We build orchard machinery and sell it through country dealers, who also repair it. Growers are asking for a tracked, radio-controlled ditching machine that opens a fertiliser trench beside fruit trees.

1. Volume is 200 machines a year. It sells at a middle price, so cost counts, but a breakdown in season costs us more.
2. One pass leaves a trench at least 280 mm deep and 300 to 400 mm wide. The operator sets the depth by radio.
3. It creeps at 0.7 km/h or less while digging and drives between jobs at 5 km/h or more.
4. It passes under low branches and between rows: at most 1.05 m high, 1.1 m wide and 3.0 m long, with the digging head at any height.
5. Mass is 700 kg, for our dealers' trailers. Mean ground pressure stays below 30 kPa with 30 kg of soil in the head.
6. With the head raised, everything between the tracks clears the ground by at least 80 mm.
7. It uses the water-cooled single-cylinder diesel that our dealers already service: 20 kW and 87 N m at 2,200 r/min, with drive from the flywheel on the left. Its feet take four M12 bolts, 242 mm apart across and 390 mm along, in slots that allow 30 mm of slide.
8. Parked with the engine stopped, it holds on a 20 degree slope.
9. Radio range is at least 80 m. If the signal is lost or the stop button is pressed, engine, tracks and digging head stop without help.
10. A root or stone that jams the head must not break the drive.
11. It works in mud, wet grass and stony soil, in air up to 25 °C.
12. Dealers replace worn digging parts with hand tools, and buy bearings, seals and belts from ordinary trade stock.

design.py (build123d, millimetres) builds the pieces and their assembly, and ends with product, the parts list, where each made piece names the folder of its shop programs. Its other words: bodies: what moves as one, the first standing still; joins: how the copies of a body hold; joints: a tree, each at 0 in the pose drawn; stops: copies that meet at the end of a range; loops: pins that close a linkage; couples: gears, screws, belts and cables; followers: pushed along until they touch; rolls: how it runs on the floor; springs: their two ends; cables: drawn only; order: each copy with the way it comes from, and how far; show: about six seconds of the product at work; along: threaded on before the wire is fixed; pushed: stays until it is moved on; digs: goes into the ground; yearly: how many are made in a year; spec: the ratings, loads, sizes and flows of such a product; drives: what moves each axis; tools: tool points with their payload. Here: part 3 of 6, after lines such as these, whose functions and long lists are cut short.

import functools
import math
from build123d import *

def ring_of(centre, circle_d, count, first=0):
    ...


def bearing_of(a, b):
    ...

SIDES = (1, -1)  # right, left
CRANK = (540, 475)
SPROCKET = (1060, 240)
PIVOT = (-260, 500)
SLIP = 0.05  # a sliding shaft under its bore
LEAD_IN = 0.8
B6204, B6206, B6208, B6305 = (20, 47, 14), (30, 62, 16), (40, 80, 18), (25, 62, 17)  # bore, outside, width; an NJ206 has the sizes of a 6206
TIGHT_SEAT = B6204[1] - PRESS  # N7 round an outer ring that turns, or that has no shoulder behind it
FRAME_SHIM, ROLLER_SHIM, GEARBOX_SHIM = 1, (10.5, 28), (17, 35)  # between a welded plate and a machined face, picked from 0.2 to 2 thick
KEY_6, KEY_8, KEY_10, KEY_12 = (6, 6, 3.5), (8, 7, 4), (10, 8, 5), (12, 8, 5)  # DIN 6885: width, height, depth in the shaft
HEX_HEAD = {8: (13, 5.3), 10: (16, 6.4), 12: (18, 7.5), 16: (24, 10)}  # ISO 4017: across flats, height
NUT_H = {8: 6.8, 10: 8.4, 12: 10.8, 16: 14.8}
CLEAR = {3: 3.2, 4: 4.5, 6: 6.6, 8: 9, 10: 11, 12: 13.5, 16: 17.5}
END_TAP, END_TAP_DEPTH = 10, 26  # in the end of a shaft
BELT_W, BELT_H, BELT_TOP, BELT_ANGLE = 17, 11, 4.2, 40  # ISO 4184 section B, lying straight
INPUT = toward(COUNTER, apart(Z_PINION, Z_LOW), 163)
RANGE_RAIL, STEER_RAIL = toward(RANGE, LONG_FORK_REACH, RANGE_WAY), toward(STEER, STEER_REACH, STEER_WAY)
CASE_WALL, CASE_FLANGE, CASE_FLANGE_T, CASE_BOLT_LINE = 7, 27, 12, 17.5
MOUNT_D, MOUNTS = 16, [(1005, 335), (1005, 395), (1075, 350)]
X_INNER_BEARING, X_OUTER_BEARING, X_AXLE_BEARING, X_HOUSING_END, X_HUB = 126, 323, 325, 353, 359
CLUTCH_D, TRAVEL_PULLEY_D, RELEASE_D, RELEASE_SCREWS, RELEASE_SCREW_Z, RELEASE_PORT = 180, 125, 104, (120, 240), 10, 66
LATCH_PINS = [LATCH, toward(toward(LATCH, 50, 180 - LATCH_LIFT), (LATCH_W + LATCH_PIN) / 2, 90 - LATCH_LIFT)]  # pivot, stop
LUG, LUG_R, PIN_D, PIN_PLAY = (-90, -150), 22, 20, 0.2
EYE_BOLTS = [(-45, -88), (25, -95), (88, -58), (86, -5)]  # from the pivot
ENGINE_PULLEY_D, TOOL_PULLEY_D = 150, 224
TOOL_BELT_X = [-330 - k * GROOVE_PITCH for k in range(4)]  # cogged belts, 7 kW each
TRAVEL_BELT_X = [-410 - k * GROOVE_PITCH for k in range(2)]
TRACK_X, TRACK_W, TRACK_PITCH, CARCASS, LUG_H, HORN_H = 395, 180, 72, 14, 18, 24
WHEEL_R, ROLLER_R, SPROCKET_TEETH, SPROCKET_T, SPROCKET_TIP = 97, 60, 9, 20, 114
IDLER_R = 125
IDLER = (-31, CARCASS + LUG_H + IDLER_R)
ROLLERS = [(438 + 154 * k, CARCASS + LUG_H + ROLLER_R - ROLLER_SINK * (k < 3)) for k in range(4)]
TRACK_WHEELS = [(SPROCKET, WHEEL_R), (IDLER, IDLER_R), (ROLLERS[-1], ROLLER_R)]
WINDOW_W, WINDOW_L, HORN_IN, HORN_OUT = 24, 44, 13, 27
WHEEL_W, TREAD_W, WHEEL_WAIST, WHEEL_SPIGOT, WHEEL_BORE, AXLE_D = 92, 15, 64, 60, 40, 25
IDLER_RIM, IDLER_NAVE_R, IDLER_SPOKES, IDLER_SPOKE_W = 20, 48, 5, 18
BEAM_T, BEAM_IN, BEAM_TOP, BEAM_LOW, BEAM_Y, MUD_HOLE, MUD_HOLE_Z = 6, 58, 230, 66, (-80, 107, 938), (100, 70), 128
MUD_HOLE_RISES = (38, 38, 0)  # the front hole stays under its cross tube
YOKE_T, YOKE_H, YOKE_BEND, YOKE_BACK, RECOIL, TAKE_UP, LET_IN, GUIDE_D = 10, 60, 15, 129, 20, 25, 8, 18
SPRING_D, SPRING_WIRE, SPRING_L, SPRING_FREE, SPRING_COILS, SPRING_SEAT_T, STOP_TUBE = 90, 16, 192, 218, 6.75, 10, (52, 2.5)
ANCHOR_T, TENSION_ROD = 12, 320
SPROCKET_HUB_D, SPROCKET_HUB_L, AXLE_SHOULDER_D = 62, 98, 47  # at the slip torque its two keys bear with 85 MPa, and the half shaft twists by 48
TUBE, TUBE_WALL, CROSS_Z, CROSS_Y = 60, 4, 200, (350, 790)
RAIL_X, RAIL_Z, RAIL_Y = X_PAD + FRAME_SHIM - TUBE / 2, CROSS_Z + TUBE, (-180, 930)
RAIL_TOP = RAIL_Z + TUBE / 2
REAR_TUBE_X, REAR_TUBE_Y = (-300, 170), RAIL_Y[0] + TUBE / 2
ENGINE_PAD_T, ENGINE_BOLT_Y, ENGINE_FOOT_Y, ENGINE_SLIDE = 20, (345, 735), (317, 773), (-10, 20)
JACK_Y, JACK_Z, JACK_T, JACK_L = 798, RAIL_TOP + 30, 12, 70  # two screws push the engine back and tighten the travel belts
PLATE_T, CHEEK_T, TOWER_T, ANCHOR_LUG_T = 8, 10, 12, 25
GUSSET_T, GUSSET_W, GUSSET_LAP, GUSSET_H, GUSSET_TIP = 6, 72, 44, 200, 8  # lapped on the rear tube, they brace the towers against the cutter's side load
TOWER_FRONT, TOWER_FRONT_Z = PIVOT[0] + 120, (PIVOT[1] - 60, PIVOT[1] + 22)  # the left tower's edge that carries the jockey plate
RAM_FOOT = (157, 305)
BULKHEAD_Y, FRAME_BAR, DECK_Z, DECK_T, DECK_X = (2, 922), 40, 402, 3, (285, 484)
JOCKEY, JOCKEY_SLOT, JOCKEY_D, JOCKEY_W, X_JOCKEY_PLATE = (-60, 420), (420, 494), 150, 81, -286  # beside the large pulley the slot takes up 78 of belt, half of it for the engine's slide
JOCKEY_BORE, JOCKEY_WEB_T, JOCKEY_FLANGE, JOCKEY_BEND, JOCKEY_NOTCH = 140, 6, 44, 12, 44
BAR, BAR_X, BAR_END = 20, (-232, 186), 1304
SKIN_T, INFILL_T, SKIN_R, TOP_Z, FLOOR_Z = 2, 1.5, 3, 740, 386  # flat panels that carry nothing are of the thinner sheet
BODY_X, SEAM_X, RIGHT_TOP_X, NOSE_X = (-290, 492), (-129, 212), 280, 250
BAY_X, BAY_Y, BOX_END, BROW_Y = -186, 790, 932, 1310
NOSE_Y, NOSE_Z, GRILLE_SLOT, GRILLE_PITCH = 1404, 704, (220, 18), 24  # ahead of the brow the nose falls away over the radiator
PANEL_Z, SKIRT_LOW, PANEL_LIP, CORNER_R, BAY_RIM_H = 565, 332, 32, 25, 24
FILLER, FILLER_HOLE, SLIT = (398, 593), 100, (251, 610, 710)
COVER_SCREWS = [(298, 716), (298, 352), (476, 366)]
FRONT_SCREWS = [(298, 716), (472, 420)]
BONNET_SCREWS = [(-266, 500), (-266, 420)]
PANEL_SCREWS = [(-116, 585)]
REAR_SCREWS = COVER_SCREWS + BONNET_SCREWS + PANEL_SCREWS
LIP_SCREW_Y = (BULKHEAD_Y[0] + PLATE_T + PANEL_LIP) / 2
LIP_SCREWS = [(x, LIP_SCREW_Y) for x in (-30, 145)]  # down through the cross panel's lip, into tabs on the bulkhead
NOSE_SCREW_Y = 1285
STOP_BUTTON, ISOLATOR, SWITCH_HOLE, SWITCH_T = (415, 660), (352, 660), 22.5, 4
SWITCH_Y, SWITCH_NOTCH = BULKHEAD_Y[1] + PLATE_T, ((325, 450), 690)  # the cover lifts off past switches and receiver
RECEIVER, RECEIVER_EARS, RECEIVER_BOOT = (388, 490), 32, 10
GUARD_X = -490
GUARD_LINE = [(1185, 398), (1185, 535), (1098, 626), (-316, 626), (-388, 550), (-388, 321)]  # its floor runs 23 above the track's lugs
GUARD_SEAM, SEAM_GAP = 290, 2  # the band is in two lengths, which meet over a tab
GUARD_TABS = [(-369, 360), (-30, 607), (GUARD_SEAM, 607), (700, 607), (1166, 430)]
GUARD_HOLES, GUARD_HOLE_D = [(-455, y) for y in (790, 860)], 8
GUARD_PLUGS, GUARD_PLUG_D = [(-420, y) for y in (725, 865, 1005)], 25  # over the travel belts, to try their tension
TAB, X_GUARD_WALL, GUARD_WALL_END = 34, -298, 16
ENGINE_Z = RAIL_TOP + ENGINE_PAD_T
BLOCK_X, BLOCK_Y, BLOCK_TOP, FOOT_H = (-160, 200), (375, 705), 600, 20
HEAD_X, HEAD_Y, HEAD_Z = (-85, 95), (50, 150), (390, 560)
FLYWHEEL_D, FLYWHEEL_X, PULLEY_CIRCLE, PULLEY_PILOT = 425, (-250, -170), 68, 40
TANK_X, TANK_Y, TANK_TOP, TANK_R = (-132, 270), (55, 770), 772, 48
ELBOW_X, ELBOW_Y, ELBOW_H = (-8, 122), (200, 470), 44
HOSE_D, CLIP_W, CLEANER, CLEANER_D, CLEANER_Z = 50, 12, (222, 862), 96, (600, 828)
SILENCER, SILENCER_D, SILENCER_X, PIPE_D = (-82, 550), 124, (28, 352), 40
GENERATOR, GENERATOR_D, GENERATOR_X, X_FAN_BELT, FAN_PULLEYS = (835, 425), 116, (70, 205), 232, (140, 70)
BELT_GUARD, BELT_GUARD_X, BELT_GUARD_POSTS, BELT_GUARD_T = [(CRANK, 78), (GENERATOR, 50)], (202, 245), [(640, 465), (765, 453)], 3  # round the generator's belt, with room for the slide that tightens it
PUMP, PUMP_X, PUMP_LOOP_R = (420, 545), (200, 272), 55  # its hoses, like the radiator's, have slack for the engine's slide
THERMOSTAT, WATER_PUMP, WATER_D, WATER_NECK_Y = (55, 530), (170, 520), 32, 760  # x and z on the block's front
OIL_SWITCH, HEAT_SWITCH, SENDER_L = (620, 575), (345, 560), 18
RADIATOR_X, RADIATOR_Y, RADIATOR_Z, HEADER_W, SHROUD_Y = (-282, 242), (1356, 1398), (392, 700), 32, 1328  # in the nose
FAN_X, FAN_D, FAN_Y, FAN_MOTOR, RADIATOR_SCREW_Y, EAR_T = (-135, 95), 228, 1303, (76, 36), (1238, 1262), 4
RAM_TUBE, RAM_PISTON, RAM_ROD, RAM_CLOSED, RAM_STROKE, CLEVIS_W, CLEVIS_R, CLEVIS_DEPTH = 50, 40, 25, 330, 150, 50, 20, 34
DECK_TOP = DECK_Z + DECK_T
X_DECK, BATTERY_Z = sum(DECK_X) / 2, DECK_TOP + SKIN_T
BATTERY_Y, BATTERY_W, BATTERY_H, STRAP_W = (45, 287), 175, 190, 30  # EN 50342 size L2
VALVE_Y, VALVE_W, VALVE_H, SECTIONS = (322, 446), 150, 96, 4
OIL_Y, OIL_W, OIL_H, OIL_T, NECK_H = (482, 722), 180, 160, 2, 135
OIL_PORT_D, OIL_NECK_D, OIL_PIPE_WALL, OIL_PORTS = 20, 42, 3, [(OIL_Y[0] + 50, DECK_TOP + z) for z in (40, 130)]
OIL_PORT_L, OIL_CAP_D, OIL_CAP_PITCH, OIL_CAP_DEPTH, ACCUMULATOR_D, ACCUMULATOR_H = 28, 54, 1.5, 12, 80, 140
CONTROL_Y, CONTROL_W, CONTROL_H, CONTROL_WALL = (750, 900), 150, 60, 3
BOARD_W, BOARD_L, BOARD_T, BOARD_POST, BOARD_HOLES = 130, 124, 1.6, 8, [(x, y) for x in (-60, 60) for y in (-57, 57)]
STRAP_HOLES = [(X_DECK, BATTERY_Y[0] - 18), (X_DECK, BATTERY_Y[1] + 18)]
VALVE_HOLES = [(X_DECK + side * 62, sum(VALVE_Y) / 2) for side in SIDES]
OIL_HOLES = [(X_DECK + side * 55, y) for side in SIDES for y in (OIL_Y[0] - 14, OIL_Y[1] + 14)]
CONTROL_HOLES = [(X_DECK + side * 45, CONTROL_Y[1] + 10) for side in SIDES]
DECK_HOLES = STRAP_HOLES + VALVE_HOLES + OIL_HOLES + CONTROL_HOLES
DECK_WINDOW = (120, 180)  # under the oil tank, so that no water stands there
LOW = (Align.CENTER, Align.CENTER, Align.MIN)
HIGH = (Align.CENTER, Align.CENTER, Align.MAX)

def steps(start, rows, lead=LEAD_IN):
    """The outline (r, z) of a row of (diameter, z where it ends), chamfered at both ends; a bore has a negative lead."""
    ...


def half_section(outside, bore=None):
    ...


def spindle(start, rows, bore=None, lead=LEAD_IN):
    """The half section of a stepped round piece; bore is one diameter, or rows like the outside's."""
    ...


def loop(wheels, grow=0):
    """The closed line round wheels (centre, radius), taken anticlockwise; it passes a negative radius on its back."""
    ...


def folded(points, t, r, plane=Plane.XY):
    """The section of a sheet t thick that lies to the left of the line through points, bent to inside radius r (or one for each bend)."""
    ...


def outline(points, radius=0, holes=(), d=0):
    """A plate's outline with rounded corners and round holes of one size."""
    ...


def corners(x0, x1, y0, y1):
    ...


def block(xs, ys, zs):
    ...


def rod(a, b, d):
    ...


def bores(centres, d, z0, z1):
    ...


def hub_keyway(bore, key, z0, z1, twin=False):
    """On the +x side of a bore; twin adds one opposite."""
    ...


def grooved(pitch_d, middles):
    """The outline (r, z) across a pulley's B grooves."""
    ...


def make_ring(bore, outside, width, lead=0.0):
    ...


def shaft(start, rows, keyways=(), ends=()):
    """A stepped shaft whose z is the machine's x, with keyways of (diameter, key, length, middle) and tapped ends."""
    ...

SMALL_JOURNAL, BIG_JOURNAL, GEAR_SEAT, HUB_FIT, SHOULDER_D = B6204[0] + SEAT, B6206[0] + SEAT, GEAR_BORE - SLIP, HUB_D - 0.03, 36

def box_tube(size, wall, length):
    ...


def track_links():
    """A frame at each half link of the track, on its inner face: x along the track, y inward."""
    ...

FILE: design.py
def make_track():
    links = track_links()
    with BuildPart() as horn:
        extrude(outline([(-14, -3), (14, -3), (7, HORN_H), (-7, HORN_H)]), HORN_OUT - HORN_IN)
    lugs = []
    for side in SIDES:
        with BuildPart() as lug:
            extrude(outline([(-21, 3 - CARCASS), (21, 3 - CARCASS), (13, -CARCASS - LUG_H), (-13, -CARCASS - LUG_H)]), side * (TRACK_W / 2 - WINDOW_W / 2 - 2), dir=(0, 0, 1))
        lugs += [link * Pos(0, 0, side * (WINDOW_W / 2 + 2)) * lug.part for link in links[side > 0 :: 2]]
    with BuildPart() as track:
        extrude(Face(loop(TRACK_WHEELS, CARCASS)) - Face(loop(TRACK_WHEELS)), TRACK_W / 2, both=True)
        add(lugs + [link * Pos(0, 0, z) * horn.part for link in links[1::2] for z in (HORN_IN, -HORN_OUT)])
        split(bisect_by=Plane.XZ, keep=Keep.BOTTOM)  # the lugs flatten on the ground
        add([link * block((-WINDOW_L / 2, WINDOW_L / 2), (-CARCASS - 2, 6), (-WINDOW_W / 2, WINDOW_W / 2)) for link in links[::2]], mode=Mode.SUBTRACT)
    return track.part


def sprocket_spin():
    return bearing_of(SPROCKET, tuple(track_links()[0].position)[:2])


def make_sprocket():
    with BuildPart() as wheel:
        with BuildSketch():
            Circle(WHEEL_R - 0.1)
            with PolarLocations(0, SPROCKET_TEETH):
                add(outline([(WHEEL_R - 8, -21), (WHEEL_R + 4, -17), (SPROCKET_TIP, -8), (SPROCKET_TIP, 8), (WHEEL_R + 4, 17), (WHEEL_R - 8, 21)], 4))
            Circle(SPROCKET_HUB_D / 2 + 0.2, mode=Mode.SUBTRACT)
            with PolarLocations(64, 6):
                Circle(16, mode=Mode.SUBTRACT)
        extrude(amount=SPROCKET_T / 2, both=True)
    return wheel.part


def make_sprocket_hub():
    with BuildPart() as hub:
        revolve(spindle(0, [(SPROCKET_HUB_D + 10, TRACK_X - SPROCKET_T / 2 - X_HUB), (SPROCKET_HUB_D, SPROCKET_HUB_L)], B6208[0]), Axis.Z)
        add(hub_keyway(B6208[0], KEY_12, 0, SPROCKET_HUB_L, twin=True), mode=Mode.SUBTRACT)
    return hub.part


X_TREAD = WHEEL_W / 2 - TREAD_W - 1


def make_wheel_hub():
    """Of a roller or an idler: it carries two discs that straddle the track's horns, and has a bearing seat at each end."""
    half, seat = WHEEL_W / 2, WHEEL_W / 2 - B6204[2]
    with BuildPart() as hub:
        revolve(spindle(-half, [(WHEEL_SPIGOT, -X_TREAD), (WHEEL_WAIST, X_TREAD), (WHEEL_SPIGOT, half)], [(TIGHT_SEAT, -seat), (WHEEL_BORE, seat), (TIGHT_SEAT, half)]), Axis.Z)
    return hub.part


def idler_windows():
    with BuildSketch() as windows:
        Circle(IDLER_R - IDLER_RIM)
        Circle(IDLER_NAVE_R, mode=Mode.SUBTRACT)
        with PolarLocations(IDLER_R / 2, IDLER_SPOKES):
            Rectangle(IDLER_R, IDLER_SPOKE_W, mode=Mode.SUBTRACT)
        fillet(windows.vertices(), 10)
    return windows.sketch


def make_wheel_disc(radius):
    with BuildPart() as disc:
        with BuildSketch():
            Circle(radius)
            Circle(WHEEL_SPIGOT / 2 + 0.2, mode=Mode.SUBTRACT)
            if radius == IDLER_R:
                add(idler_windows(), mode=Mode.SUBTRACT)
        extrude(amount=TREAD_W)
    return disc.part


def make_axle(half):
    seat = WHEEL_W / 2 - B6204[2]
    return shaft(-half, [(SMALL_JOURNAL, -seat), (AXLE_D, seat), (SMALL_JOURNAL, half)], ends=["start", "end"])


def make_roller_spacer():
    """Its flange shields the bearing's seal from soil."""
    with BuildPart() as spacer:
        revolve(spindle(0, [(27, 1), (WHEEL_SPIGOT - 4, 4), (27, BEAM_IN - FRAME_SHIM - WHEEL_W / 2 - 0.2)], B6204[0] + 0.2, 0.3), Axis.Z)
    return spacer.part


YOKE_OUT = BEAM_IN - 1
SEAT_Y = YOKE_BACK + SPRING_L
ANCHOR_Y = round(SEAT_Y + SPRING_SEAT_T + 2 * NUT_H[16] + LET_IN)
ROD_NUTS = [YOKE_BACK - YOKE_T - NUT_H[16], SEAT_Y + SPRING_SEAT_T, ANCHOR_Y - NUT_H[16], ANCHOR_Y + ANCHOR_T]  # the rod's head, preload, setting, lock


def make_beam_cheek():
    rear, top_from, front = BEAM_Y
    shape = [(rear, IDLER[1] - 28), (top_from - 60, IDLER[1] - 40), (top_from + 150, BEAM_LOW), (front - 14, BEAM_LOW), (front, BEAM_LOW + 24), (front, BEAM_TOP), (top_from, BEAM_TOP), (top_from - 60, IDLER[1] + 28), (rear, IDLER[1] + 28)]
    with BuildPart() as cheek:
        with BuildSketch():
            add(outline(shape, 6, ROLLERS, CLEAR[END_TAP]))
            with Locations((IDLER[0] + (RECOIL + LET_IN - TAKE_UP) / 2, IDLER[1])):
                SlotCenterToCenter(RECOIL + LET_IN + TAKE_UP, GUIDE_D + 0.6, mode=Mode.SUBTRACT)
            with Locations(*[(y, IDLER[1] - 24) for y in (ANCHOR_Y - 14, ANCHOR_Y + ANCHOR_T + 14)]):
                RectangleRounded(22, 64, 6, mode=Mode.SUBTRACT)  # for a spanner on the rod's nuts
            for a, b, rise in zip(ROLLERS, ROLLERS[1:], MUD_HOLE_RISES):
                with Locations(((a[0] + b[0]) / 2, MUD_HOLE_Z + rise / 2)):
                    RectangleRounded(MUD_HOLE[0], MUD_HOLE[1] + rise, 34, mode=Mode.SUBTRACT)
        extrude(amount=BEAM_T)
    return cheek.part


def make_beam_top():
    return plate(corners(-BEAM_IN, BEAM_IN, BEAM_Y[1] + 6, BEAM_Y[2] - 6), BEAM_T, 2)


def make_yoke():
    back = YOKE_BACK - IDLER[0]
    with BuildPart() as yoke:
        extrude(folded([(YOKE_OUT, -YOKE_H / 2), (YOKE_OUT, back), (-YOKE_OUT, back), (-YOKE_OUT, -YOKE_H / 2)], YOKE_T, YOKE_BEND), YOKE_H / 2, both=True)
        add([rod((-BEAM_IN, 0, 0), (BEAM_IN, 0, 0), CLEAR[END_TAP]), rod((0, back - YOKE_T, 0), (0, back, 0), CLEAR[16])], mode=Mode.SUBTRACT)
    return yoke.part


def make_guide_bush():
    neck = BEAM_IN + BEAM_T - YOKE_OUT + 0.5
    with BuildPart() as bush:
        revolve(spindle(0, [(GUIDE_D, neck), (30, neck + 3)], CLEAR[END_TAP], 0.5), Axis.Z)
    return bush.part


def make_spring_anchor():
    top = BEAM_TOP - BEAM_T - IDLER[1]
    shape = [(-BEAM_IN, -36), (BEAM_IN, -36), (BEAM_IN, top - 9), (BEAM_IN - 9, top), (9 - BEAM_IN, top), (-BEAM_IN, top - 9)]
    with BuildPart() as anchor:
        extrude(outline(shape, 0, [(0, 0)], CLEAR[16]), ANCHOR_T)
    return anchor.part


def make_recoil_spring():
    return make_ring(SPRING_D - 2 * SPRING_WIRE, SPRING_D, SPRING_L)


def make_spring_seat():
    return make_ring(CLEAR[16], SPRING_D, SPRING_SEAT_T)


def make_stop_tube():
    """It guides the spring and ends the recoil."""
    return make_ring(STOP_TUBE[0] - 2 * STOP_TUBE[1], STOP_TUBE[0], SPRING_L - RECOIL)


# ---- Frame ----
CROSS_L = 2 * (TRACK_X - BEAM_IN - BEAM_T)


def make_frame_tube(length):
    return box_tube(TUBE, TUBE_WALL, length)


def plate(points, t, radius=0, holes=(), d=0):
    with BuildPart() as flat:
        extrude(outline(points, radius, holes, d), t, dir=(0, 0, 1))
    return flat.part


def make_engine_pad():
    return plate(corners(-22, 22, -30, 30), ENGINE_PAD_T, 4, [(0, 0)], 12)


def make_jack_lug():
    return plate(corners(-20, 20, RAIL_TOP - JACK_Z, 18), JACK_T, 2, [(0, 0)], 12)


def make_gearbox_cheek():
    low = RAIL_Z - 22
    return plate([(820, low), (980, low), (1012, 306), (1100, 322), (1100, 372), (1026, 418), (976, 418), (940, 352), (820, RAIL_TOP - 8)], CHEEK_T, 8, MOUNTS, CLEAR[MOUNT_D])

def make_tower(side):
    """It cradles a trunnion. The right one takes most of the cylinder's thrust and reaches to the cross tube; the left one is threaded on the rear tube."""
    place = lambda points: [(PIVOT[0] + y, PIVOT[1] + z) for y, z in points]
    head = place([(64, 22), (64, -35), (35, -64), (-69, -64), (-69, -104)])
    top, front = CROSS_Z + TUBE / 2, CROSS_Y[0] + TUBE / 2 - 8  # short of the sump, with the engine pushed right back
    if side > 0:
        foot = [(RAIL_Y[0], top), (front, top), (front, top + 32)]
        window = outline([(RAIL_Y[0] + TUBE, 0), (CROSS_Y[0] - TUBE / 2, 0), (CROSS_Y[0] - TUBE / 2, top + 12), (REAR_TUBE_Y, 398), (REAR_TUBE_Y, RAIL_TOP), (RAIL_Y[0] + TUBE, top + 12)], 10)
        edge = place([(112, -60), (112, 0), (98, 22)])
    else:
        edge = [(TOWER_FRONT, z) for z in TOWER_FRONT_Z]
        foot = [(REAR_TUBE_Y + y, CROSS_Z + z) for y, z in ((-TUBE, 50), (-TUBE, -48), (TUBE, -48), (TUBE, 50))]
        window = Pos(REAR_TUBE_Y, CROSS_Z) * RectangleRounded(TUBE + 0.4, TUBE + 0.4, 2 * TUBE_WALL)
    with BuildPart() as tower:
        with BuildSketch():
            add(outline(foot + edge + head, 3, place(EYE_BOLTS), 12))
            add(window, mode=Mode.SUBTRACT)
        extrude(amount=TOWER_T)
    return tower.part


def make_tower_gusset():
    return plate([(0, 0), (GUSSET_W, 0), (GUSSET_W, GUSSET_LAP), (GUSSET_TIP, GUSSET_H), (0, GUSSET_H)], GUSSET_T, 2)


def make_anchor_lug():
    y, top = CROSS_Y[0] - TUBE / 2, CROSS_Z + TUBE / 2
    shape = [(RAM_FOOT[0] - 22, RAM_FOOT[1] - 24), (y, CROSS_Z - 22), (y, top), (y + TUBE - 8, top), (y + TUBE - 8, top + 22), (RAM_FOOT[0] - 22, RAM_FOOT[1] + 24)]
    with BuildPart() as lug:
        with BuildSketch() as face:
            add(outline(shape, 0, [RAM_FOOT], PIN_D + PIN_PLAY))
            fillet(face.vertices().group_by(Axis.X)[0], 20)
        extrude(amount=ANCHOR_LUG_T)
    return lug.part


BOX_WINDOW, WINDOW_Z = (RIGHT_TOP_X + FRAME_BAR - 2, BODY_X[1] - 34), (DECK_Z + 8, TOP_Z - SKIN_T - SKIN_R - FRAME_BAR)


def make_bulkhead(front):
    """A gate that stands on the rails and carries the covers; drawn in the machine's x and z."""
    left, right, top, bar = BODY_X[0] + 4, BODY_X[1] - 4, TOP_Z - SKIN_T - SKIN_R, FRAME_BAR
    inner, outer, low = RAIL_X + 26 - bar, RAIL_X + 26, FLOOR_Z if front else SKIRT_LOW + 4
    half = [(inner, top - bar), (inner, RAIL_TOP), (outer, RAIL_TOP), (outer, low)]
    shape = [*half, (right, low), (right, top), (left, top), (left, low), *[(-x, z) for x, z in half[::-1]]]
    screws = FRONT_SCREWS if front else REAR_SCREWS
    with BuildPart() as gate:
        with BuildSketch():
            add(outline(shape, 4, screws, 8))
            for x0, x1 in ((left + bar, -outer), (outer, RIGHT_TOP_X - 2), BOX_WINDOW):
                add(outline(corners(x0, x1, *WINDOW_Z), 12), mode=Mode.SUBTRACT)
        extrude(amount=PLATE_T)
    return gate.part


def make_panel_tab():
    half = PANEL_LIP - LIP_SCREW_Y
    return plate(corners(-TAB / 2, TAB / 2, -half, half), PLATE_T, 2, [(0, 0)], 8)


def receiver_screws():
    return [(RECEIVER[0] + side * RECEIVER_EARS, RECEIVER[1]) for side in SIDES]


def make_switch_plate():
    """It closes the front bulkhead's right window."""
    (x0, x1), (z0, z1), gap = BOX_WINDOW, WINDOW_Z, 0.1
    with BuildPart() as panel:
        extrude(outline(corners(x0 + gap, x1 - gap, z0 + gap, z1 - gap), 12, [STOP_BUTTON, ISOLATOR], SWITCH_HOLE), SWITCH_T)
        add(bores([RECEIVER], RECEIVER_BOOT + 0.5, 0, SWITCH_T) + bores(receiver_screws(), 4, 0, SWITCH_T), mode=Mode.SUBTRACT)
    return panel.part


DECK_Y = (BULKHEAD_Y[0] + PLATE_T, BULKHEAD_Y[1])


def make_deck():
    x0, x1 = DECK_X
    with BuildPart() as deck:
        extrude(folded([(x1, FLOOR_Z), (x1, DECK_Z + DECK_T), (x0, DECK_Z + DECK_T), (x0, DECK_Z - 30)], DECK_T, DECK_T, Plane.XZ.offset(-DECK_Y[0])), DECK_Y[1] - DECK_Y[0], dir=(0, 1, 0))
        add(bores(DECK_HOLES, CLEAR[8], DECK_Z - 1, DECK_Z + 9), mode=Mode.SUBTRACT)
        with BuildSketch(Plane((X_DECK, sum(OIL_Y) / 2, DECK_Z))):
            RectangleRounded(*DECK_WINDOW, 20)
        extrude(amount=DECK_T, mode=Mode.SUBTRACT)
    return deck.part


def make_bonnet_bar():
    length = BAR_END - BULKHEAD_Y[1] - PLATE_T
    with BuildPart() as bar:
        Box(BAR, BAR, length, align=LOW)
        add(rod((0, -BAR, length + NOSE_SCREW_Y - BAR_END), (0, BAR, length + NOSE_SCREW_Y - BAR_END), 8), mode=Mode.SUBTRACT)
        add([rod((-BAR, 0, length + y - BAR_END), (BAR, 0, length + y - BAR_END), 8) for y in RADIATOR_SCREW_Y], mode=Mode.SUBTRACT)
    return bar.part


def make_jockey_plate():
    """Its flange is welded to the left tower, and its foot covers the notch in the guard's wall."""
    y, (low, high), (root, top) = JOCKEY[0], JOCKEY_SLOT, TOWER_FRONT_Z
    rear, front, foot = y - JOCKEY_NOTCH / 2, y + 30, round(guard_foot(y)[1])
    with BuildPart() as bracket:
        extrude(folded([(X_JOCKEY_PLATE, front), (X_JOCKEY_PLATE, TOWER_FRONT), (X_JOCKEY_PLATE + JOCKEY_FLANGE, TOWER_FRONT)], PLATE_T, JOCKEY_BEND), top, dir=(0, 0, 1))
        with BuildSketch(Plane.YZ.offset(X_JOCKEY_PLATE)) as side:
            add(outline([(TOWER_FRONT, root), (rear - 30, root), (rear, low - 22), (rear, foot), (front, foot), (front, top), (TOWER_FRONT, top)]))
            fillet(side.vertices().sort_by(Axis.X)[2:], 4)
            with Locations((y, (low + high) / 2)):
                SlotCenterToCenter(high - low, CLEAR[END_TAP], rotation=90, mode=Mode.SUBTRACT)
        extrude(amount=JOCKEY_FLANGE, mode=Mode.INTERSECT)
    return bracket.part


X_JOCKEY, JOCKEY_PROUD = (TOOL_BELT_X[0] + TOOL_BELT_X[-1] + JOCKEY_W) / 2, 0.5


def make_jockey_axle():
    """Its z runs outward from the plate."""
    inner, outer = X_JOCKEY_PLATE - X_JOCKEY, X_JOCKEY_PLATE - X_JOCKEY + JOCKEY_W
    return shaft(0, [(34, 14), (28, inner), (SMALL_JOURNAL, outer + JOCKEY_PROUD)], ends=["start", "end"])


def make_jockey_hub():
    with BuildPart() as hub:
        revolve(spindle(0, [(WHEEL_SPIGOT, JOCKEY_W)], [(TIGHT_SEAT, B6204[2]), (WHEEL_BORE, JOCKEY_W - B6204[2]), (TIGHT_SEAT, JOCKEY_W)]), Axis.Z)
    return hub.part


def make_jockey_web():
    return make_ring(WHEEL_SPIGOT + 0.25, JOCKEY_BORE - 0.25, JOCKEY_WEB_T)


def make_jockey_roller():
    return make_ring(JOCKEY_BORE, JOCKEY_D, JOCKEY_W, LEAD_IN)


# ---- Body: its bent sheets are drawn where they stand ----


def across(points, x0, x1):
    """A 2 mm sheet bent along x, from its outer line in y and z."""
    with BuildPart() as sheet:
        extrude(folded(points, SKIN_T, SKIN_R, Plane.YZ.offset(x0)), x1 - x0, dir=(1, 0, 0))
    return sheet.part


def through_y(centres, d, y):
    return [rod((x, y - 4, z), (x, y + 4, z), d) for x, z in centres]


def make_right_cover():
    with BuildPart() as cover:
        add(across([(BOX_END, FLOOR_Z), (BOX_END, TOP_Z), (0, TOP_Z), (0, SKIRT_LOW)], SEAM_X[1] + 1, BODY_X[1]))
        fillet([e for e in cover.edges().filter_by(Axis.Y).group_by(Axis.Z)[0] if e.center().X > RIGHT_TOP_X], CORNER_R)
        add([block((0, RIGHT_TOP_X), (PANEL_LIP, BOX_END + 1), (0, TOP_Z + 1)), *bores([FILLER], FILLER_HOLE, TOP_Z - 4, TOP_Z + 1)], mode=Mode.SUBTRACT)
        add(through_y(COVER_SCREWS, CLEAR[8], 0) + through_y(FRONT_SCREWS, CLEAR[8], BOX_END) + [block(SWITCH_NOTCH[0], (BOX_END - 4, BOX_END + 4), (0, SWITCH_NOTCH[1]))], mode=Mode.SUBTRACT)
        with BuildSketch(Plane.XZ):
            with Locations((SLIT[0], (SLIT[1] + SLIT[2]) / 2)):
                SlotOverall(SLIT[2] - SLIT[1], 5, rotation=90)
        extrude(amount=4, both=True, mode=Mode.SUBTRACT)
    return cover.part


def make_right_side():
    return plate(corners(SKIN_T, BOX_END - SKIN_T, FLOOR_Z, TOP_Z - SKIN_T), INFILL_T, SKIN_R + 0.5)


def make_cross_panel():
    with BuildPart() as panel:
        add(across([(PANEL_LIP, TOP_Z), (0, TOP_Z), (0, PANEL_Z)], SEAM_X[0] + 1, SEAM_X[1] - 1))
        add(through_y(PANEL_SCREWS, CLEAR[8], 0) + bores(LIP_SCREWS, CLEAR[8], TOP_Z - SKIN_T, TOP_Z), mode=Mode.SUBTRACT)
    return panel.part


RADIATOR_CAP = (sum(RADIATOR_X) / 2, RADIATOR_Y[0] + 2)
NOSE_LINE = [(NOSE_Y, FLOOR_Z), (NOSE_Y, NOSE_Z), (BROW_Y, TOP_Z)]


def make_bonnet():
    bay = [(BAY_X, PANEL_LIP), (SEAM_X[0] - 1, PANEL_LIP), (SEAM_X[0] - 1, -5), (NOSE_X + 5, -5), (NOSE_X + 5, BULKHEAD_Y[1] + 2), (165, BULKHEAD_Y[1] + 2), (165, BAY_Y), (BAY_X, BAY_Y)]
    with BuildPart() as bonnet:
        add(across([*NOSE_LINE, (0, TOP_Z), (0, FLOOR_Z)], BODY_X[0], NOSE_X))
        add(block((BODY_X[0] + 48, NOSE_X), (-1, PANEL_LIP), (0, PANEL_Z)), mode=Mode.SUBTRACT)
        extrude(outline(bay), TOP_Z + 1, dir=(0, 0, 1), mode=Mode.SUBTRACT)
        add(through_y(BONNET_SCREWS, CLEAR[8], 0) + bores([(x, NOSE_SCREW_Y) for x in BAR_X], CLEAR[8], TOP_Z - 4, TOP_Z + 1), mode=Mode.SUBTRACT)
        with BuildSketch(Plane.XZ.offset(-NOSE_Y)):  # air to the radiator
            with Locations(*[(x, sum(RADIATOR_Z) / 2) for x in FAN_X]):
                with GridLocations(0, GRILLE_PITCH, 1, (RADIATOR_Z[1] - RADIATOR_Z[0]) // GRILLE_PITCH):
                    Rectangle(*GRILLE_SLOT)
        extrude(amount=2 * SKIN_T, both=True, mode=Mode.SUBTRACT)
        brow = Pos(RADIATOR_CAP[0], *NOSE_LINE[2]) * Rot(bearing_of(NOSE_LINE[2], NOSE_LINE[1]), 0, 0)
        extrude(brow * outline(corners(-55, 55, 14, 88), 10), 10, both=True, mode=Mode.SUBTRACT)  # a window over its cap
    return bonnet.part


def make_bay_rim():
    """It stiffens the bonnet's edge beside the engine."""
    return plate(corners(PANEL_LIP, BAY_Y, TOP_Z - SKIN_T - BAY_RIM_H, TOP_Z - SKIN_T), SKIN_T, 1)


def bonnet_wall(foot, notches):
    """A side wall inside the bonnet's outline, with notches of (y, width, top) in its lower edge, which starts along foot."""
    y, top = NOSE_Y - SKIN_T, TOP_Z - SKIN_T
    with BuildPart() as wall:
        with BuildSketch():
            add(outline([*foot, (y, FLOOR_Z), (y, NOSE_Z - 1.5), (BROW_Y - 0.5, top), (foot[0][0], top)], SKIN_R + 0.5))
            for middle, width, high in notches:
                add(outline(corners(middle - width / 2, middle + width / 2, 0, high), 20), mode=Mode.SUBTRACT)
        extrude(amount=SKIN_T)
    return wall.part


GUARD_SLOPE = bearing_of(GUARD_LINE[-1], GUARD_LINE[0])


def guard_foot(y):
    return y, GUARD_LINE[-1][1] + (y - GUARD_LINE[-1][0]) * math.tan(math.radians(GUARD_SLOPE))


def make_left_wall():
    return bonnet_wall([guard_foot(SKIN_T), (BOX_END, FLOOR_Z)], [(CRANK[0] - 5, 160, CRANK[1] + 66), (round(INPUT[0]), 130, round(INPUT[1]) + 112)])


def make_nose_wall():
    with BuildPart() as wall:
        add(bonnet_wall([(BOX_END + 2, FLOOR_Z)], [(1030, 130, 592), (round(RANGE_RAIL[0]), 60, 496)]))
        add(bores(LATCH_PINS, 8.1, 0, SKIN_T), mode=Mode.SUBTRACT)
    return wall.part


GUARD_TOP = GUARD_LINE[2][1]


def make_guard_band():
    with BuildPart() as band:
        add(across([*GUARD_LINE[:3], (GUARD_SEAM + SEAM_GAP / 2, GUARD_TOP)], GUARD_X + INFILL_T, BODY_X[0]))
        add([hole for size in ((GUARD_HOLES, GUARD_HOLE_D), (GUARD_PLUGS, GUARD_PLUG_D)) for hole in bores(*size, GUARD_TOP - SKIN_T, GUARD_TOP)], mode=Mode.SUBTRACT)
    return band.part


def make_rear_guard_band():
    return across([(GUARD_SEAM - SEAM_GAP / 2, GUARD_TOP), *GUARD_LINE[3:]], GUARD_X + INFILL_T, BODY_X[0])


def make_guard_plug():
    """Its head lies on z = 0, and its lip catches under the sheet."""
    r = GUARD_PLUG_D / 2
    with BuildPart() as plug:
        revolve(half_section([(r - 1, -SKIN_T - 3), (r + 0.7, -SKIN_T), (r, -SKIN_T), (r, 0), (r + 3, 0), (r + 2, 2.5)], [(r - 3, -SKIN_T - 3), (r - 3, 0), (0, 0), (0, 2.5)]), Axis.Z)
    return plug.part


def make_guard_door():
    return plate(GUARD_LINE, INFILL_T, 5, GUARD_TABS, CLEAR[8])


def make_guard_wall():
    """It shuts the guard's inner side behind the body, with notches for the clutch's collar and the jockey's axle."""
    (top_y, top), (rear, shoulder) = GUARD_LINE[3:5]
    shape = [guard_foot(rear + SKIN_T), guard_foot(GUARD_WALL_END), (GUARD_WALL_END, top - SKIN_T), (top_y + 1, top - SKIN_T), (rear + SKIN_T, shoulder - 1)]
    with BuildPart() as wall:
        with BuildSketch():
            add(outline(shape, SKIN_R + 0.5))
            add(outline(corners(PIVOT[0] - 56, PIVOT[0] + 56, 0, PIVOT[1] + 56), 54), mode=Mode.SUBTRACT)
            add(outline(corners(JOCKEY[0] - JOCKEY_NOTCH / 2, JOCKEY[0] + JOCKEY_NOTCH / 2, 0, JOCKEY_SLOT[1] + JOCKEY_NOTCH / 2), 20), mode=Mode.SUBTRACT)
        extrude(amount=INFILL_T)
    return wall.part


def make_guard_floor():
    """It comes off with the door, and shuts the whole guard against the track below."""
    length, step, door = round(math.dist(GUARD_LINE[-1], GUARD_LINE[0])) - 4, GUARD_WALL_END + 4 - GUARD_LINE[-1][0], GUARD_X + INFILL_T
    return plate([(door, 4), (X_GUARD_WALL - 2, 4), (X_GUARD_WALL - 2, step), (BODY_X[0] - 2, step), (BODY_X[0] - 2, length), (door, length)], INFILL_T, 2)


def make_guard_tab():
    return plate(corners(-TAB / 2, TAB / 2, -TAB / 2, TAB / 2), PLATE_T, 2, [(0, 0)], 8)


# ---- Engine: drawn where it stands ----


def on_axis(centre, d, x0, x1):
    return rod((x0, *centre), (x1, *centre), d)


def generator_screws():
    return [(BLOCK_Y[1] - 18, GENERATOR[1] + dz) for dz in (-30, 30)]


def pump_screws():
    return ring_of(PUMP, 84, 2, 135)


def make_engine_block():
    bore = (sum(HEAD_X) / 2, CRANK[1])
    with BuildPart() as engine:
        add(block(BLOCK_X, BLOCK_Y, (ENGINE_Z + FOOT_H, BLOCK_TOP)))
        fillet(engine.edges().filter_by(Axis.X).group_by(Axis.Z)[0], 30)
        add([block((side * RAIL_X - 26, side * RAIL_X + 26), ENGINE_FOOT_Y, (ENGINE_Z, ENGINE_Z + FOOT_H)) for side in SIDES])
        add([block((-80, 80), (400, 680), (RAIL_Z - 10, ENGINE_Z + FOOT_H)), block((HEAD_X[0] + 10, HEAD_X[1] - 10), (HEAD_Y[1], BLOCK_Y[0]), (HEAD_Z[0] + 10, BLOCK_TOP))])  # sump, barrel
        add([block(HEAD_X, HEAD_Y, HEAD_Z), rod((bore[0] + 35, HEAD_Y[0] - 26, bore[1] - 30), (bore[0] + 35, HEAD_Y[0], bore[1] - 30), 96)])  # head, rocker cover
        add([on_axis((803, 520), 84, -164, 10), on_axis((790, 578), 44, -150, -40), block((-160, -136), (BLOCK_Y[1], 790), (490, 550))])  # starter and its solenoid
        add([rod((HEAD_X[1], 260, 500), (HEAD_X[1] + 70, 260, 500), 46), block((HEAD_X[1] - 10, 150), (190, 320), (440, 480))])  # fuel solenoid, injection pump
        add(block((BLOCK_X[1] - 8, BLOCK_X[1]), (BLOCK_Y[1], CLEANER[1] + 20), (CLEANER_Z[0] - 40, CLEANER_Z[0])))  # air cleaner bracket
        for x, z in (THERMOSTAT, WATER_PUMP):
            add([rod((x, BLOCK_Y[1], z), (x, BLOCK_Y[1] + 30, z), 56), rod((x, BLOCK_Y[1], z), (x, WATER_NECK_Y, z), WATER_D)])
        add([on_axis(centre, 20, x, x + SENDER_L) for x, centre in ((BLOCK_X[1], OIL_SWITCH), (HEAD_X[1] - 10, HEAT_SWITCH))])
        add(on_axis(CRANK, 70.1, BLOCK_X[0], BLOCK_X[1]), mode=Mode.SUBTRACT)
        add([on_axis(c, 8, BLOCK_X[1] - 18, BLOCK_X[1]) for c in generator_screws() + pump_screws()], mode=Mode.SUBTRACT)
        with BuildSketch(Plane.XY.offset(ENGINE_Z)):
            with Locations(*[(side * RAIL_X, y + sum(ENGINE_SLIDE) / 2) for side in SIDES for y in ENGINE_BOLT_Y]):
                SlotCenterToCenter(ENGINE_SLIDE[1] - ENGINE_SLIDE[0], CLEAR[12], rotation=90)
        extrude(amount=FOOT_H, mode=Mode.SUBTRACT)
    return engine.part


def make_crankshaft():
    """With the flywheel and the generator's pulley; its z is the machine's x."""
    left, right = FLYWHEEL_X
    rim = FAN_PULLEYS[0] / 2 + 3.3
    groove = [(rim, X_FAN_BELT - 10), (rim, X_FAN_BELT - 6.5), (rim - 11, X_FAN_BELT - 2.5), (rim - 11, X_FAN_BELT + 2.5), (rim, X_FAN_BELT + 6.5), (rim, X_FAN_BELT + 10)]
    with BuildPart() as crank:
        outside = steps(left - 6, [(PULLEY_PILOT - SLIP, left), (FLYWHEEL_D, right), (90, BLOCK_X[0] - 0.3), (70, BLOCK_X[1] + 0.3), (80, X_FAN_BELT - 10)], 0)
        revolve(half_section(outside + groove), Axis.Z)
        revolve(half_section([(165, left), (158, left + 30)], [(70, left), (78, left + 30)]), Axis.Z, mode=Mode.SUBTRACT)
        add(bores(ring_of((0, 0), 236, 3), 66, left, right) + bores(ring_of((0, 0), PULLEY_CIRCLE, 4), 10, left, left + 24), mode=Mode.SUBTRACT)
    return crank.part


def make_flywheel_guard():
    left, right, rim = FLYWHEEL_X[0] - 6, BLOCK_X[0], FLYWHEEL_D / 2 + 10
    with BuildPart() as guard:
        revolve(half_section([(rim, left), (rim, right)], [(rim - 1.5, left), (rim - 1.5, right - 1.5), (100, right - 1.5), (100, right)]), Axis.Z, 180)
    return guard.part


def make_casing(sizes):
    """Of the starter relay or the throttle actuator."""
    with BuildPart() as casing:
        add(block(*sizes))
        fillet(casing.edges().filter_by(Axis.X), 6)
    return casing.part


RADIATOR_NECKS = [(RADIATOR_X[0] + HEADER_W / 2, RADIATOR_Y[0] - 30, RADIATOR_Z[1] - 26), (RADIATOR_X[1] - HEADER_W / 2, RADIATOR_Y[0] - 30, RADIATOR_Z[0] + 26)]  # in, out
FAN_Z, BAR_Z = RADIATOR_Z[1] - 2 - FAN_D / 2, TOP_Z - SKIN_T - BAR / 2
RADIATOR_SCREWS = [(x + BAR / 2 + EAR_T, (y, BAR_Z)) for x in BAR_X for y in RADIATOR_SCREW_Y]


def make_radiator():
    """It hangs on the bonnet's bars. Two fans draw air in at the nose and blow it back over the engine."""
    (x0, x1), (y0, y1), (z0, z1) = RADIATOR_X, RADIATOR_Y, RADIATOR_Z
    ear = [(y0, z1), (SHROUD_Y - 24, BAR_Z + 8), (RADIATOR_SCREW_Y[0] - 12, BAR_Z + 8), (RADIATOR_SCREW_Y[0] - 12, BAR_Z - 12), (SHROUD_Y, z1 - 30), (SHROUD_Y, z1)]
    with BuildPart() as radiator:
        add([block(RADIATOR_X, RADIATOR_Y, RADIATOR_Z), block((x0 + HEADER_W, x1 - HEADER_W), (SHROUD_Y, y0), RADIATOR_Z)])  # core with its headers, shroud
        add(block((x0 + HEADER_W + 1, x1 - HEADER_W - 1), (SHROUD_Y + 2, y0), (z0 + 2, z1 - 2)), mode=Mode.SUBTRACT)
        add([block((x0 + HEADER_W + 1, x1 - HEADER_W - 1), RADIATOR_Y, (z, z + 12)) for z in range(z0 + 4, z1 - 12, 16)], mode=Mode.SUBTRACT)
        for x in FAN_X:
            add(rod((x, FAN_Y, FAN_Z), (x, SHROUD_Y + 1, FAN_Z), FAN_D))
            add(rod((x, FAN_Y, FAN_Z), (x, SHROUD_Y + 4, FAN_Z), FAN_D - 4), mode=Mode.SUBTRACT)
            with Locations(Plane((x, FAN_Y, FAN_Z), z_dir=(0, 1, 0))):
                with PolarLocations(0, 6, angular_range=180):
                    Box(FAN_D - 2, 3, 4, align=LOW)
            add(rod((x, FAN_Y - FAN_MOTOR[1], FAN_Z), (x, SHROUD_Y, FAN_Z), FAN_MOTOR[0]))  # motor
        add([rod(neck, (neck[0], y0, neck[2]), WATER_D) for neck in RADIATOR_NECKS] + bores([RADIATOR_CAP], 32, z1, z1 + 14) + bores([RADIATOR_CAP], 44, z1 + 14, z1 + 24))
        for x in BAR_X:
            extrude(Plane.YZ.offset(x + BAR / 2) * outline(ear, 0, [(y, BAR_Z) for y in RADIATOR_SCREW_Y], CLEAR[8]), EAR_T, dir=(1, 0, 0))
    return radiator.part


def make_engine_pulley():
    tool, travel = ([FLYWHEEL_X[0] - x for x in belts] for belts in (TOOL_BELT_X, TRAVEL_BELT_X))
    rim, low, step, end = ENGINE_PULLEY_D / 2 + BELT_TOP, TRAVEL_PULLEY_D / 2 + BELT_TOP, tool[-1] + 11, travel[-1] + 12
    outside = [(53, 0), (54, 1), (54, tool[0] - 12), (rim, tool[0] - 12), *grooved(ENGINE_PULLEY_D, tool), (rim, step), (low, step), *grooved(TRAVEL_PULLEY_D, travel), (low, end - 1), (low - 1, end)]
    with BuildPart() as pulley:
        revolve(half_section(outside, steps(0, [(PULLEY_PILOT, 14), (90, end)], -LEAD_IN)), Axis.Z)
        add(bores(ring_of((0, 0), PULLEY_CIRCLE, 4), CLEAR[10], 0, 14), mode=Mode.SUBTRACT)
    return pulley.part


def make_fuel_tank():
    middle = (sum(TANK_X) / 2, sum(TANK_Y) / 2)
    width, length = TANK_X[1] - TANK_X[0], TANK_Y[1] - TANK_Y[0]
    with BuildPart() as tank:
        with BuildSketch(Plane((*middle, BLOCK_TOP))):
            RectangleRounded(width, length, TANK_R + 10)
        extrude(amount=TANK_TOP - BLOCK_TOP)
        fillet(tank.edges().group_by(Axis.Z)[-1], TANK_R)
        with BuildSketch(Plane((*middle, TANK_TOP))):  # pressed panel
            RectangleRounded(width - 2 * TANK_R - 24, length - 2 * TANK_R - 40, 30)
        extrude(amount=5, taper=40)
    return tank.part


def make_filler_cap():
    with BuildPart() as cap:
        revolve(spindle(0, [(50, 8), (74, 24)], lead=2), Axis.Z)
        with Locations((0, 0, 24)):
            Box(70, 14, 8, align=LOW)
    return cap.part


def make_intake_elbow():
    z, (x0, x1), (y0, y1) = TANK_TOP + 5, ELBOW_X, ELBOW_Y
    with BuildPart() as elbow:
        extrude(Plane.XY.offset(z) * outline(corners(x0 - 8, x1, y0 - 18, y1 - 52), 12), 6)
        extrude(Plane.XZ.offset(-y0) * outline([(x0, z + 6), (x1, z + 6), (x1, z + ELBOW_H), (x0 + 60, z + ELBOW_H), (x0, z + 18)], 5), y1 - y0 - 70, dir=(0, 1, 0))
        with BuildSketch(Plane.XY.offset(z + 6)):  # screw heads on its flange
            with Locations(*corners(x0 + 4, x1 - 12, y0 - 9, y1 - 61)):
                RegularPolygon(5, 6, major_radius=False)
        extrude(amount=4)
    return elbow.part


def hose_points():
    z = TANK_TOP + 5 + HOSE_D / 2 + 1
    return [(ELBOW_X[1], ELBOW_Y[1] - 105, z), (CLEANER[0], ELBOW_Y[1] - 105, z), (CLEANER[0], CLEANER[1] - CLEANER_D / 2 - 30, z)]


def make_intake_hose():
    with BuildPart() as hose:
        with BuildLine() as path:
            FilletPolyline(*hose_points(), radius=70)
        with BuildSketch(Plane(hose_points()[0], z_dir=(1, 0, 0))):
            Circle(HOSE_D / 2)
            Circle(HOSE_D / 2 - 4, mode=Mode.SUBTRACT)
        sweep(path=path.wire())
    return hose.part


def make_hose_clip():
    with BuildPart() as clip:
        add(make_ring(HOSE_D, HOSE_D + 2, CLIP_W))
        add(rod((-11, HOSE_D / 2 + 5, CLIP_W / 2), (11, HOSE_D / 2 + 5, CLIP_W / 2), 9))  # worm screw
    return clip.part


def make_air_cleaner():
    end = hose_points()[2]
    with BuildPart() as cleaner:
        add(rod((*CLEANER, CLEANER_Z[0]), (*CLEANER, CLEANER_Z[1] + 8), CLEANER_D))
        fillet(cleaner.edges().group_by(Axis.Z)[-1], 20)
        add(rod(end, (*CLEANER, end[2]), HOSE_D - 2))
    return cleaner.part


def make_silencer():
    inlet = [(-42, HEAD_Y[0], SILENCER[1] - 24), (-42, SILENCER[0], SILENCER[1] - 24), (SILENCER_X[0] + 10, SILENCER[0], SILENCER[1] - 24)]
    with BuildPart() as silencer:
        add(on_axis(SILENCER, SILENCER_D, *SILENCER_X))
        fillet(silencer.edges().filter_by(GeomType.CIRCLE), 26)
        with BuildLine() as path:
            FilletPolyline(*inlet, radius=40)
        with BuildSketch(Plane(inlet[0], z_dir=(0, 1, 0))):
            Circle(24)
        sweep(path=path.wire())
        flange = Plane(inlet[0], x_dir=(1, 0, 0), z_dir=(0, -1, 0))
        with BuildSketch(flange):
            SlotOverall(86, 62)
        extrude(amount=10)
        with BuildSketch(flange.offset(10)):  # its two nuts
            with GridLocations(68, 0, 2, 1):
                RegularPolygon(HEX_HEAD[8][0] / 2, 6, major_radius=False, rotation=30)
        extrude(amount=NUT_H[8])
        add(on_axis(SILENCER, PIPE_D + 10, SILENCER_X[1], SILENCER_X[1] + 12))
    return silencer.part


def make_tail_pipe():
    start = (SILENCER_X[1] + 12, *SILENCER)
    with BuildPart() as pipe:
        with BuildLine() as path:
            FilletPolyline(start, (start[0] + 28, *SILENCER), (start[0] + 58, SILENCER[0] - 14, SILENCER[1] - 36), radius=40)
        with BuildSketch(Plane(start, z_dir=(1, 0, 0))):
            Circle(PIPE_D / 2)
            Circle(PIPE_D / 2 - 1.5, mode=Mode.SUBTRACT)
        sweep(path=path.wire())
    return pipe.part


def make_generator():
    x, (low, high) = BLOCK_X[1], generator_screws()
    with BuildPart() as generator:
        add(on_axis(GENERATOR, GENERATOR_D, *GENERATOR_X))
        fillet(generator.edges().filter_by(GeomType.CIRCLE).sort_by(Axis.X)[0], 14)
        extrude(Plane.YZ.offset(x) * Face(loop([(GENERATOR, 50), (high, 20), (low, 20)])), 8, dir=(1, 0, 0))
        add(on_axis(GENERATOR, 17.1, x - 40, x + 8), mode=Mode.SUBTRACT)
        with BuildSketch(Plane.YZ.offset(x)):
            with Locations(low, high):
                SlotCenterToCenter(16, CLEAR[8])  # to tighten its belt
        extrude(amount=8, mode=Mode.SUBTRACT)
    return generator.part


def make_generator_rotor():
    rim = FAN_PULLEYS[1] / 2 + 3.3
    groove = [(rim, X_FAN_BELT - 10), (rim, X_FAN_BELT - 6.5), (rim - 11, X_FAN_BELT - 2.5), (rim - 11, X_FAN_BELT + 2.5), (rim, X_FAN_BELT + 6.5), (rim, X_FAN_BELT + 10)]
    with BuildPart() as rotor:
        revolve(half_section(steps(BLOCK_X[1] - 39.7, [(17, BLOCK_X[1] + 8.3), (30, X_FAN_BELT - 10)], 0) + groove), Axis.Z)
    return rotor.part


def make_belt_guard_plate():
    """It lies under the heads of the generator's screws, closes the gap behind the belt and carries the guard's cover."""
    return plate([(625, 382), (712, 382), (712, 436), (775, 436), (828, 470), (828, 479), (625, 534)], BELT_GUARD_T, 3, generator_screws(), CLEAR[8])


def make_belt_guard_post():
    """It stands between the belt's two runs."""
    length = BELT_GUARD_X[1] - BLOCK_X[1] - 8 - BELT_GUARD_T
    with BuildPart() as post:
        revolve(spindle(0, [(16, length)], [(0, length - 20), (8, length)]), Axis.Z)
    return post.part


def make_belt_guard_band():
    """A strip bent round both pulleys, with its seam underneath; it reaches back to the engine block, and beside the generator to the plate."""
    length, notch = BELT_GUARD_X[1] - BELT_GUARD_X[0], BLOCK_X[1] + 8.5 + BELT_GUARD_T - BELT_GUARD_X[0]
    with BuildPart() as band:
        extrude(Face(loop(BELT_GUARD, SKIN_T)), length, dir=(0, 0, 1))
        extrude(Face(loop(BELT_GUARD)), length, dir=(0, 0, 1), mode=Mode.SUBTRACT)
        add([block((621, 900), (300, 600), (0, notch)), block((600, 601), (300, CRANK[1]), (0, length))], mode=Mode.SUBTRACT)
    return band.part


def make_belt_guard_face():
    with BuildPart() as face:
        extrude(Face(loop(BELT_GUARD, SKIN_T)), INFILL_T, dir=(0, 0, 1))
        add(bores(BELT_GUARD_POSTS, CLEAR[8], 0, INFILL_T), mode=Mode.SUBTRACT)
    return face.part


# ---- Hydraulics ----


def make_pump():
    x0, x1 = PUMP_X
    with BuildPart() as pump:
        with BuildSketch(Plane.YZ.offset(x0)):
            with Locations(PUMP):
                SlotOverall(110, 50, rotation=135)
        extrude(amount=10)
        extrude(Plane.YZ.offset(x0) * outline(corners(PUMP[0] - 24, PUMP[0] + 24, PUMP[1] - 36, PUMP[1] + 36), 18), x1 - x0)
        add([on_axis(c, CLEAR[8], x0, x0 + 30) for c in pump_screws()], mode=Mode.SUBTRACT)
    return pump.part


def clevis(x, way, gap):
    with BuildPart() as fork:
        add([rod((x, -CLEVIS_W / 2, 0), (x, CLEVIS_W / 2, 0), 2 * CLEVIS_R), block((x, x + way * (CLEVIS_DEPTH + 10)), (-CLEVIS_W / 2, CLEVIS_W / 2), (-CLEVIS_R, CLEVIS_R))])
        add([rod((x, -CLEVIS_W, 0), (x, CLEVIS_W, 0), PIN_D + 0.1), block((x - way * CLEVIS_R, x + way * CLEVIS_DEPTH), (-gap / 2, gap / 2), (-CLEVIS_R, CLEVIS_R))], mode=Mode.SUBTRACT)
    return fork.part


RAM_BASE, RAM_FRONT = CLEVIS_DEPTH + 10, RAM_CLOSED - CLEVIS_DEPTH - 14
RAM_PORTS = (RAM_BASE + 18, RAM_FRONT - 30)


def make_lift_barrel():
    with BuildPart() as barrel:
        add([rod((RAM_BASE, 0, 0), (RAM_FRONT, 0, 0), RAM_TUBE), clevis(0, 1, ANCHOR_LUG_T + 1)])
        add([rod((x, 0, 0), (x, RAM_TUBE / 2 + 14, 0), 22) for x in RAM_PORTS])
        add([rod((RAM_BASE + 14, 0, 0), (RAM_BASE + 44 + RAM_STROKE, 0, 0), RAM_PISTON), rod((RAM_BASE + 14, 0, 0), (RAM_FRONT, 0, 0), RAM_ROD + 0.1)], mode=Mode.SUBTRACT)
    return barrel.part


def make_lift_rod():
    with BuildPart() as piston:
        add([rod((RAM_BASE + 14, 0, 0), (RAM_BASE + 44, 0, 0), RAM_PISTON - 0.1), rod((RAM_BASE + 14, 0, 0), (RAM_CLOSED - CLEVIS_DEPTH - 5, 0, 0), RAM_ROD)])
        add(clevis(RAM_CLOSED, -1, 2 * CASE_FLANGE_T + 1))
    return piston.part


def valve_sections():
    return [VALVE_Y[0] + (VALVE_Y[1] - VALVE_Y[0]) * (k + 0.5) / SECTIONS for k in range(SECTIONS)]


def accumulator():
    with BuildPart() as bottle:
        with Locations((0, 0, 84)):
            Cylinder(ACCUMULATOR_D / 2, ACCUMULATOR_H, align=LOW)
        fillet(bottle.edges().filter_by(GeomType.CIRCLE), 30)
        Cylinder(14, 84, align=LOW)
    return bottle.part


def make_valve_bank():
    x, z = X_DECK, DECK_TOP
    with BuildPart() as bank:
        add([block((x - VALVE_W / 2, x + VALVE_W / 2), VALVE_Y, (z, z + 10)), block((x - 45, x + 45), VALVE_Y, (z, z + VALVE_H))])
        add([rod((x + side * 22, y, z + VALVE_H), (x + side * 22, y, z + VALVE_H + 62), 28) for k, y in enumerate(valve_sections()) for side in SIDES if k < 2 or side < 0])  # solenoids
        with Locations((x + 22, sum(valve_sections()[2:]) / 2, z + VALVE_H)):
            add(accumulator())
        add(bores(VALVE_HOLES, CLEAR[8], z, z + 10), mode=Mode.SUBTRACT)
    return bank.part


def make_oil_trough():
    """Floor and both long sides of the oil tank; the floor runs on as two feet."""
    x0, x1, z = X_DECK - OIL_W / 2, X_DECK + OIL_W / 2, DECK_TOP
    with BuildPart() as trough:
        extrude(folded([(x0, z + OIL_H), (x0, z), (x1, z), (x1, z + OIL_H)], OIL_T, SKIN_R, Plane.XZ.offset(-OIL_Y[0])), OIL_Y[1] - OIL_Y[0], dir=(0, 1, 0))
        add(block((x0 + 14, x1 - 14), (OIL_Y[0] - 27, OIL_Y[1] + 27), (z, z + OIL_T)))
        add(bores(OIL_HOLES, CLEAR[8], z, z + OIL_T) + [on_axis(c, OIL_PORT_D + 0.4, x0, x0 + OIL_T) for c in OIL_PORTS], mode=Mode.SUBTRACT)
    return trough.part


def make_oil_lid():
    """Top and both ends, between the trough's sides."""
    (y0, y1), z = OIL_Y, DECK_TOP
    with BuildPart() as lid:
        add(across([(y1, z + OIL_T), (y1, z + OIL_H), (y0, z + OIL_H), (y0, z + OIL_T)], X_DECK - OIL_W / 2 + OIL_T, X_DECK + OIL_W / 2 - OIL_T))
        chamfer(lid.edges().filter_by(Axis.Y).group_by(Axis.Z)[0], 2)
        add(bores([FILLER], OIL_NECK_D + 0.4, z + OIL_H - 4, z + OIL_H), mode=Mode.SUBTRACT)
    return lid.part


def make_oil_neck():
    return make_ring(OIL_NECK_D - 2 * OIL_PIPE_WALL, OIL_NECK_D, NECK_H)


def make_oil_port():
    return make_ring(OIL_PORT_D - 2 * OIL_PIPE_WALL, OIL_PORT_D, OIL_PORT_L)


def make_oil_cap():
    """It screws down onto the end of the neck."""
    with BuildPart() as cap:
        revolve(spindle(-OIL_CAP_DEPTH, [(OIL_CAP_D, 22)], lead=2), Axis.Z)
        Cylinder(OIL_NECK_D / 2, OIL_CAP_DEPTH, align=HIGH, mode=Mode.SUBTRACT)
    return cap.part


# ---- Electrics ----


def battery_posts():
    return [(X_DECK - 48, y) for y in (BATTERY_Y[0] + 30, BATTERY_Y[1] - 30)]


def make_battery():
    z = BATTERY_Z + BATTERY_H
    with BuildPart() as battery:
        extrude(Plane.XY.offset(BATTERY_Z) * outline(corners(X_DECK - BATTERY_W / 2, X_DECK + BATTERY_W / 2, *BATTERY_Y), 8), BATTERY_H)
        fillet(battery.edges().group_by(Axis.Z)[-1] + battery.edges().group_by(Axis.Z)[0], 5)
        add(bores(battery_posts(), 18, z, z + 18))
    return battery.part

def make_battery_tray():
    (y0, y1), half, z = BATTERY_Y, BATTERY_W / 2 + SKIN_T + 0.2, DECK_TOP
    line = [(X_DECK - half, z + 30), (X_DECK - half, z), (X_DECK + half, z), (X_DECK + half, z + 30)]
    with BuildPart() as tray:
        extrude(folded(line, SKIN_T, SKIN_R, Plane.XZ.offset(30 - y0)), y1 - y0 + 60, dir=(0, 1, 0))
        add(bores(STRAP_HOLES, CLEAR[8], z, BATTERY_Z), mode=Mode.SUBTRACT)
    return tray.part


def make_battery_strap():
    (y0, y1), z, top = BATTERY_Y, BATTERY_Z, BATTERY_Z + BATTERY_H + SKIN_T
    line = [(y1 + 30, z + SKIN_T), (y1 + SKIN_T, z + SKIN_T), (y1 + SKIN_T, top), (y0 - SKIN_T, top), (y0 - SKIN_T, z + SKIN_T), (y0 - 30, z + SKIN_T)]
    with BuildPart() as strap:
        add(across(line, X_DECK - STRAP_W / 2, X_DECK + STRAP_W / 2))
        add(bores(STRAP_HOLES, CLEAR[8], z, z + SKIN_T), mode=Mode.SUBTRACT)
    return strap.part


CONTROL_AT = (X_DECK, sum(CONTROL_Y) / 2, DECK_TOP)
CONTROL_L = CONTROL_Y[1] - CONTROL_Y[0]
LID_SCREWS = [(x * (CONTROL_W / 2 - 7), y * (CONTROL_L / 2 - 7)) for x in SIDES for y in SIDES]
GLANDS = [-52, -26, 0, 26, 52]


def make_control_box():
    w, length = CONTROL_W / 2, CONTROL_L / 2
    with BuildPart() as box:
        extrude(outline(corners(-w, w, -length, length), 6), CONTROL_H)
        extrude(Plane.XY.offset(CONTROL_WALL) * outline(corners(CONTROL_WALL - w, w - CONTROL_WALL, CONTROL_WALL - length, length - CONTROL_WALL), 3), CONTROL_H, mode=Mode.SUBTRACT)
        add(bores(LID_SCREWS, 10, 1, CONTROL_H) + bores(BOARD_HOLES, 7, 1, CONTROL_WALL + BOARD_POST) + [block((-60, 60), (length - 1, length + 19), (0, 4))])
        add([rod((-w - 14, y, 42), (-w + 1, y, 42), 22) for y in GLANDS])
        cuts = bores(LID_SCREWS, 4, CONTROL_H - 12, CONTROL_H) + bores(BOARD_HOLES, 3, CONTROL_WALL, CONTROL_WALL + BOARD_POST) + [rod((-w - 14, y, 42), (-w + 4, y, 42), 13) for y in GLANDS]
        add(cuts + bores([(x - X_DECK, y - CONTROL_AT[1]) for x, y in CONTROL_HOLES], CLEAR[8], 0, 4), mode=Mode.SUBTRACT)
    return box.part


def make_control_lid():
    return plate(corners(-CONTROL_W / 2, CONTROL_W / 2, -CONTROL_L / 2, CONTROL_L / 2), 4, 6, LID_SCREWS, CLEAR[4])


def make_control_board():
    return plate(corners(-BOARD_W / 2, BOARD_W / 2, -BOARD_L / 2, BOARD_L / 2), BOARD_T, 0, BOARD_HOLES, CLEAR[3])
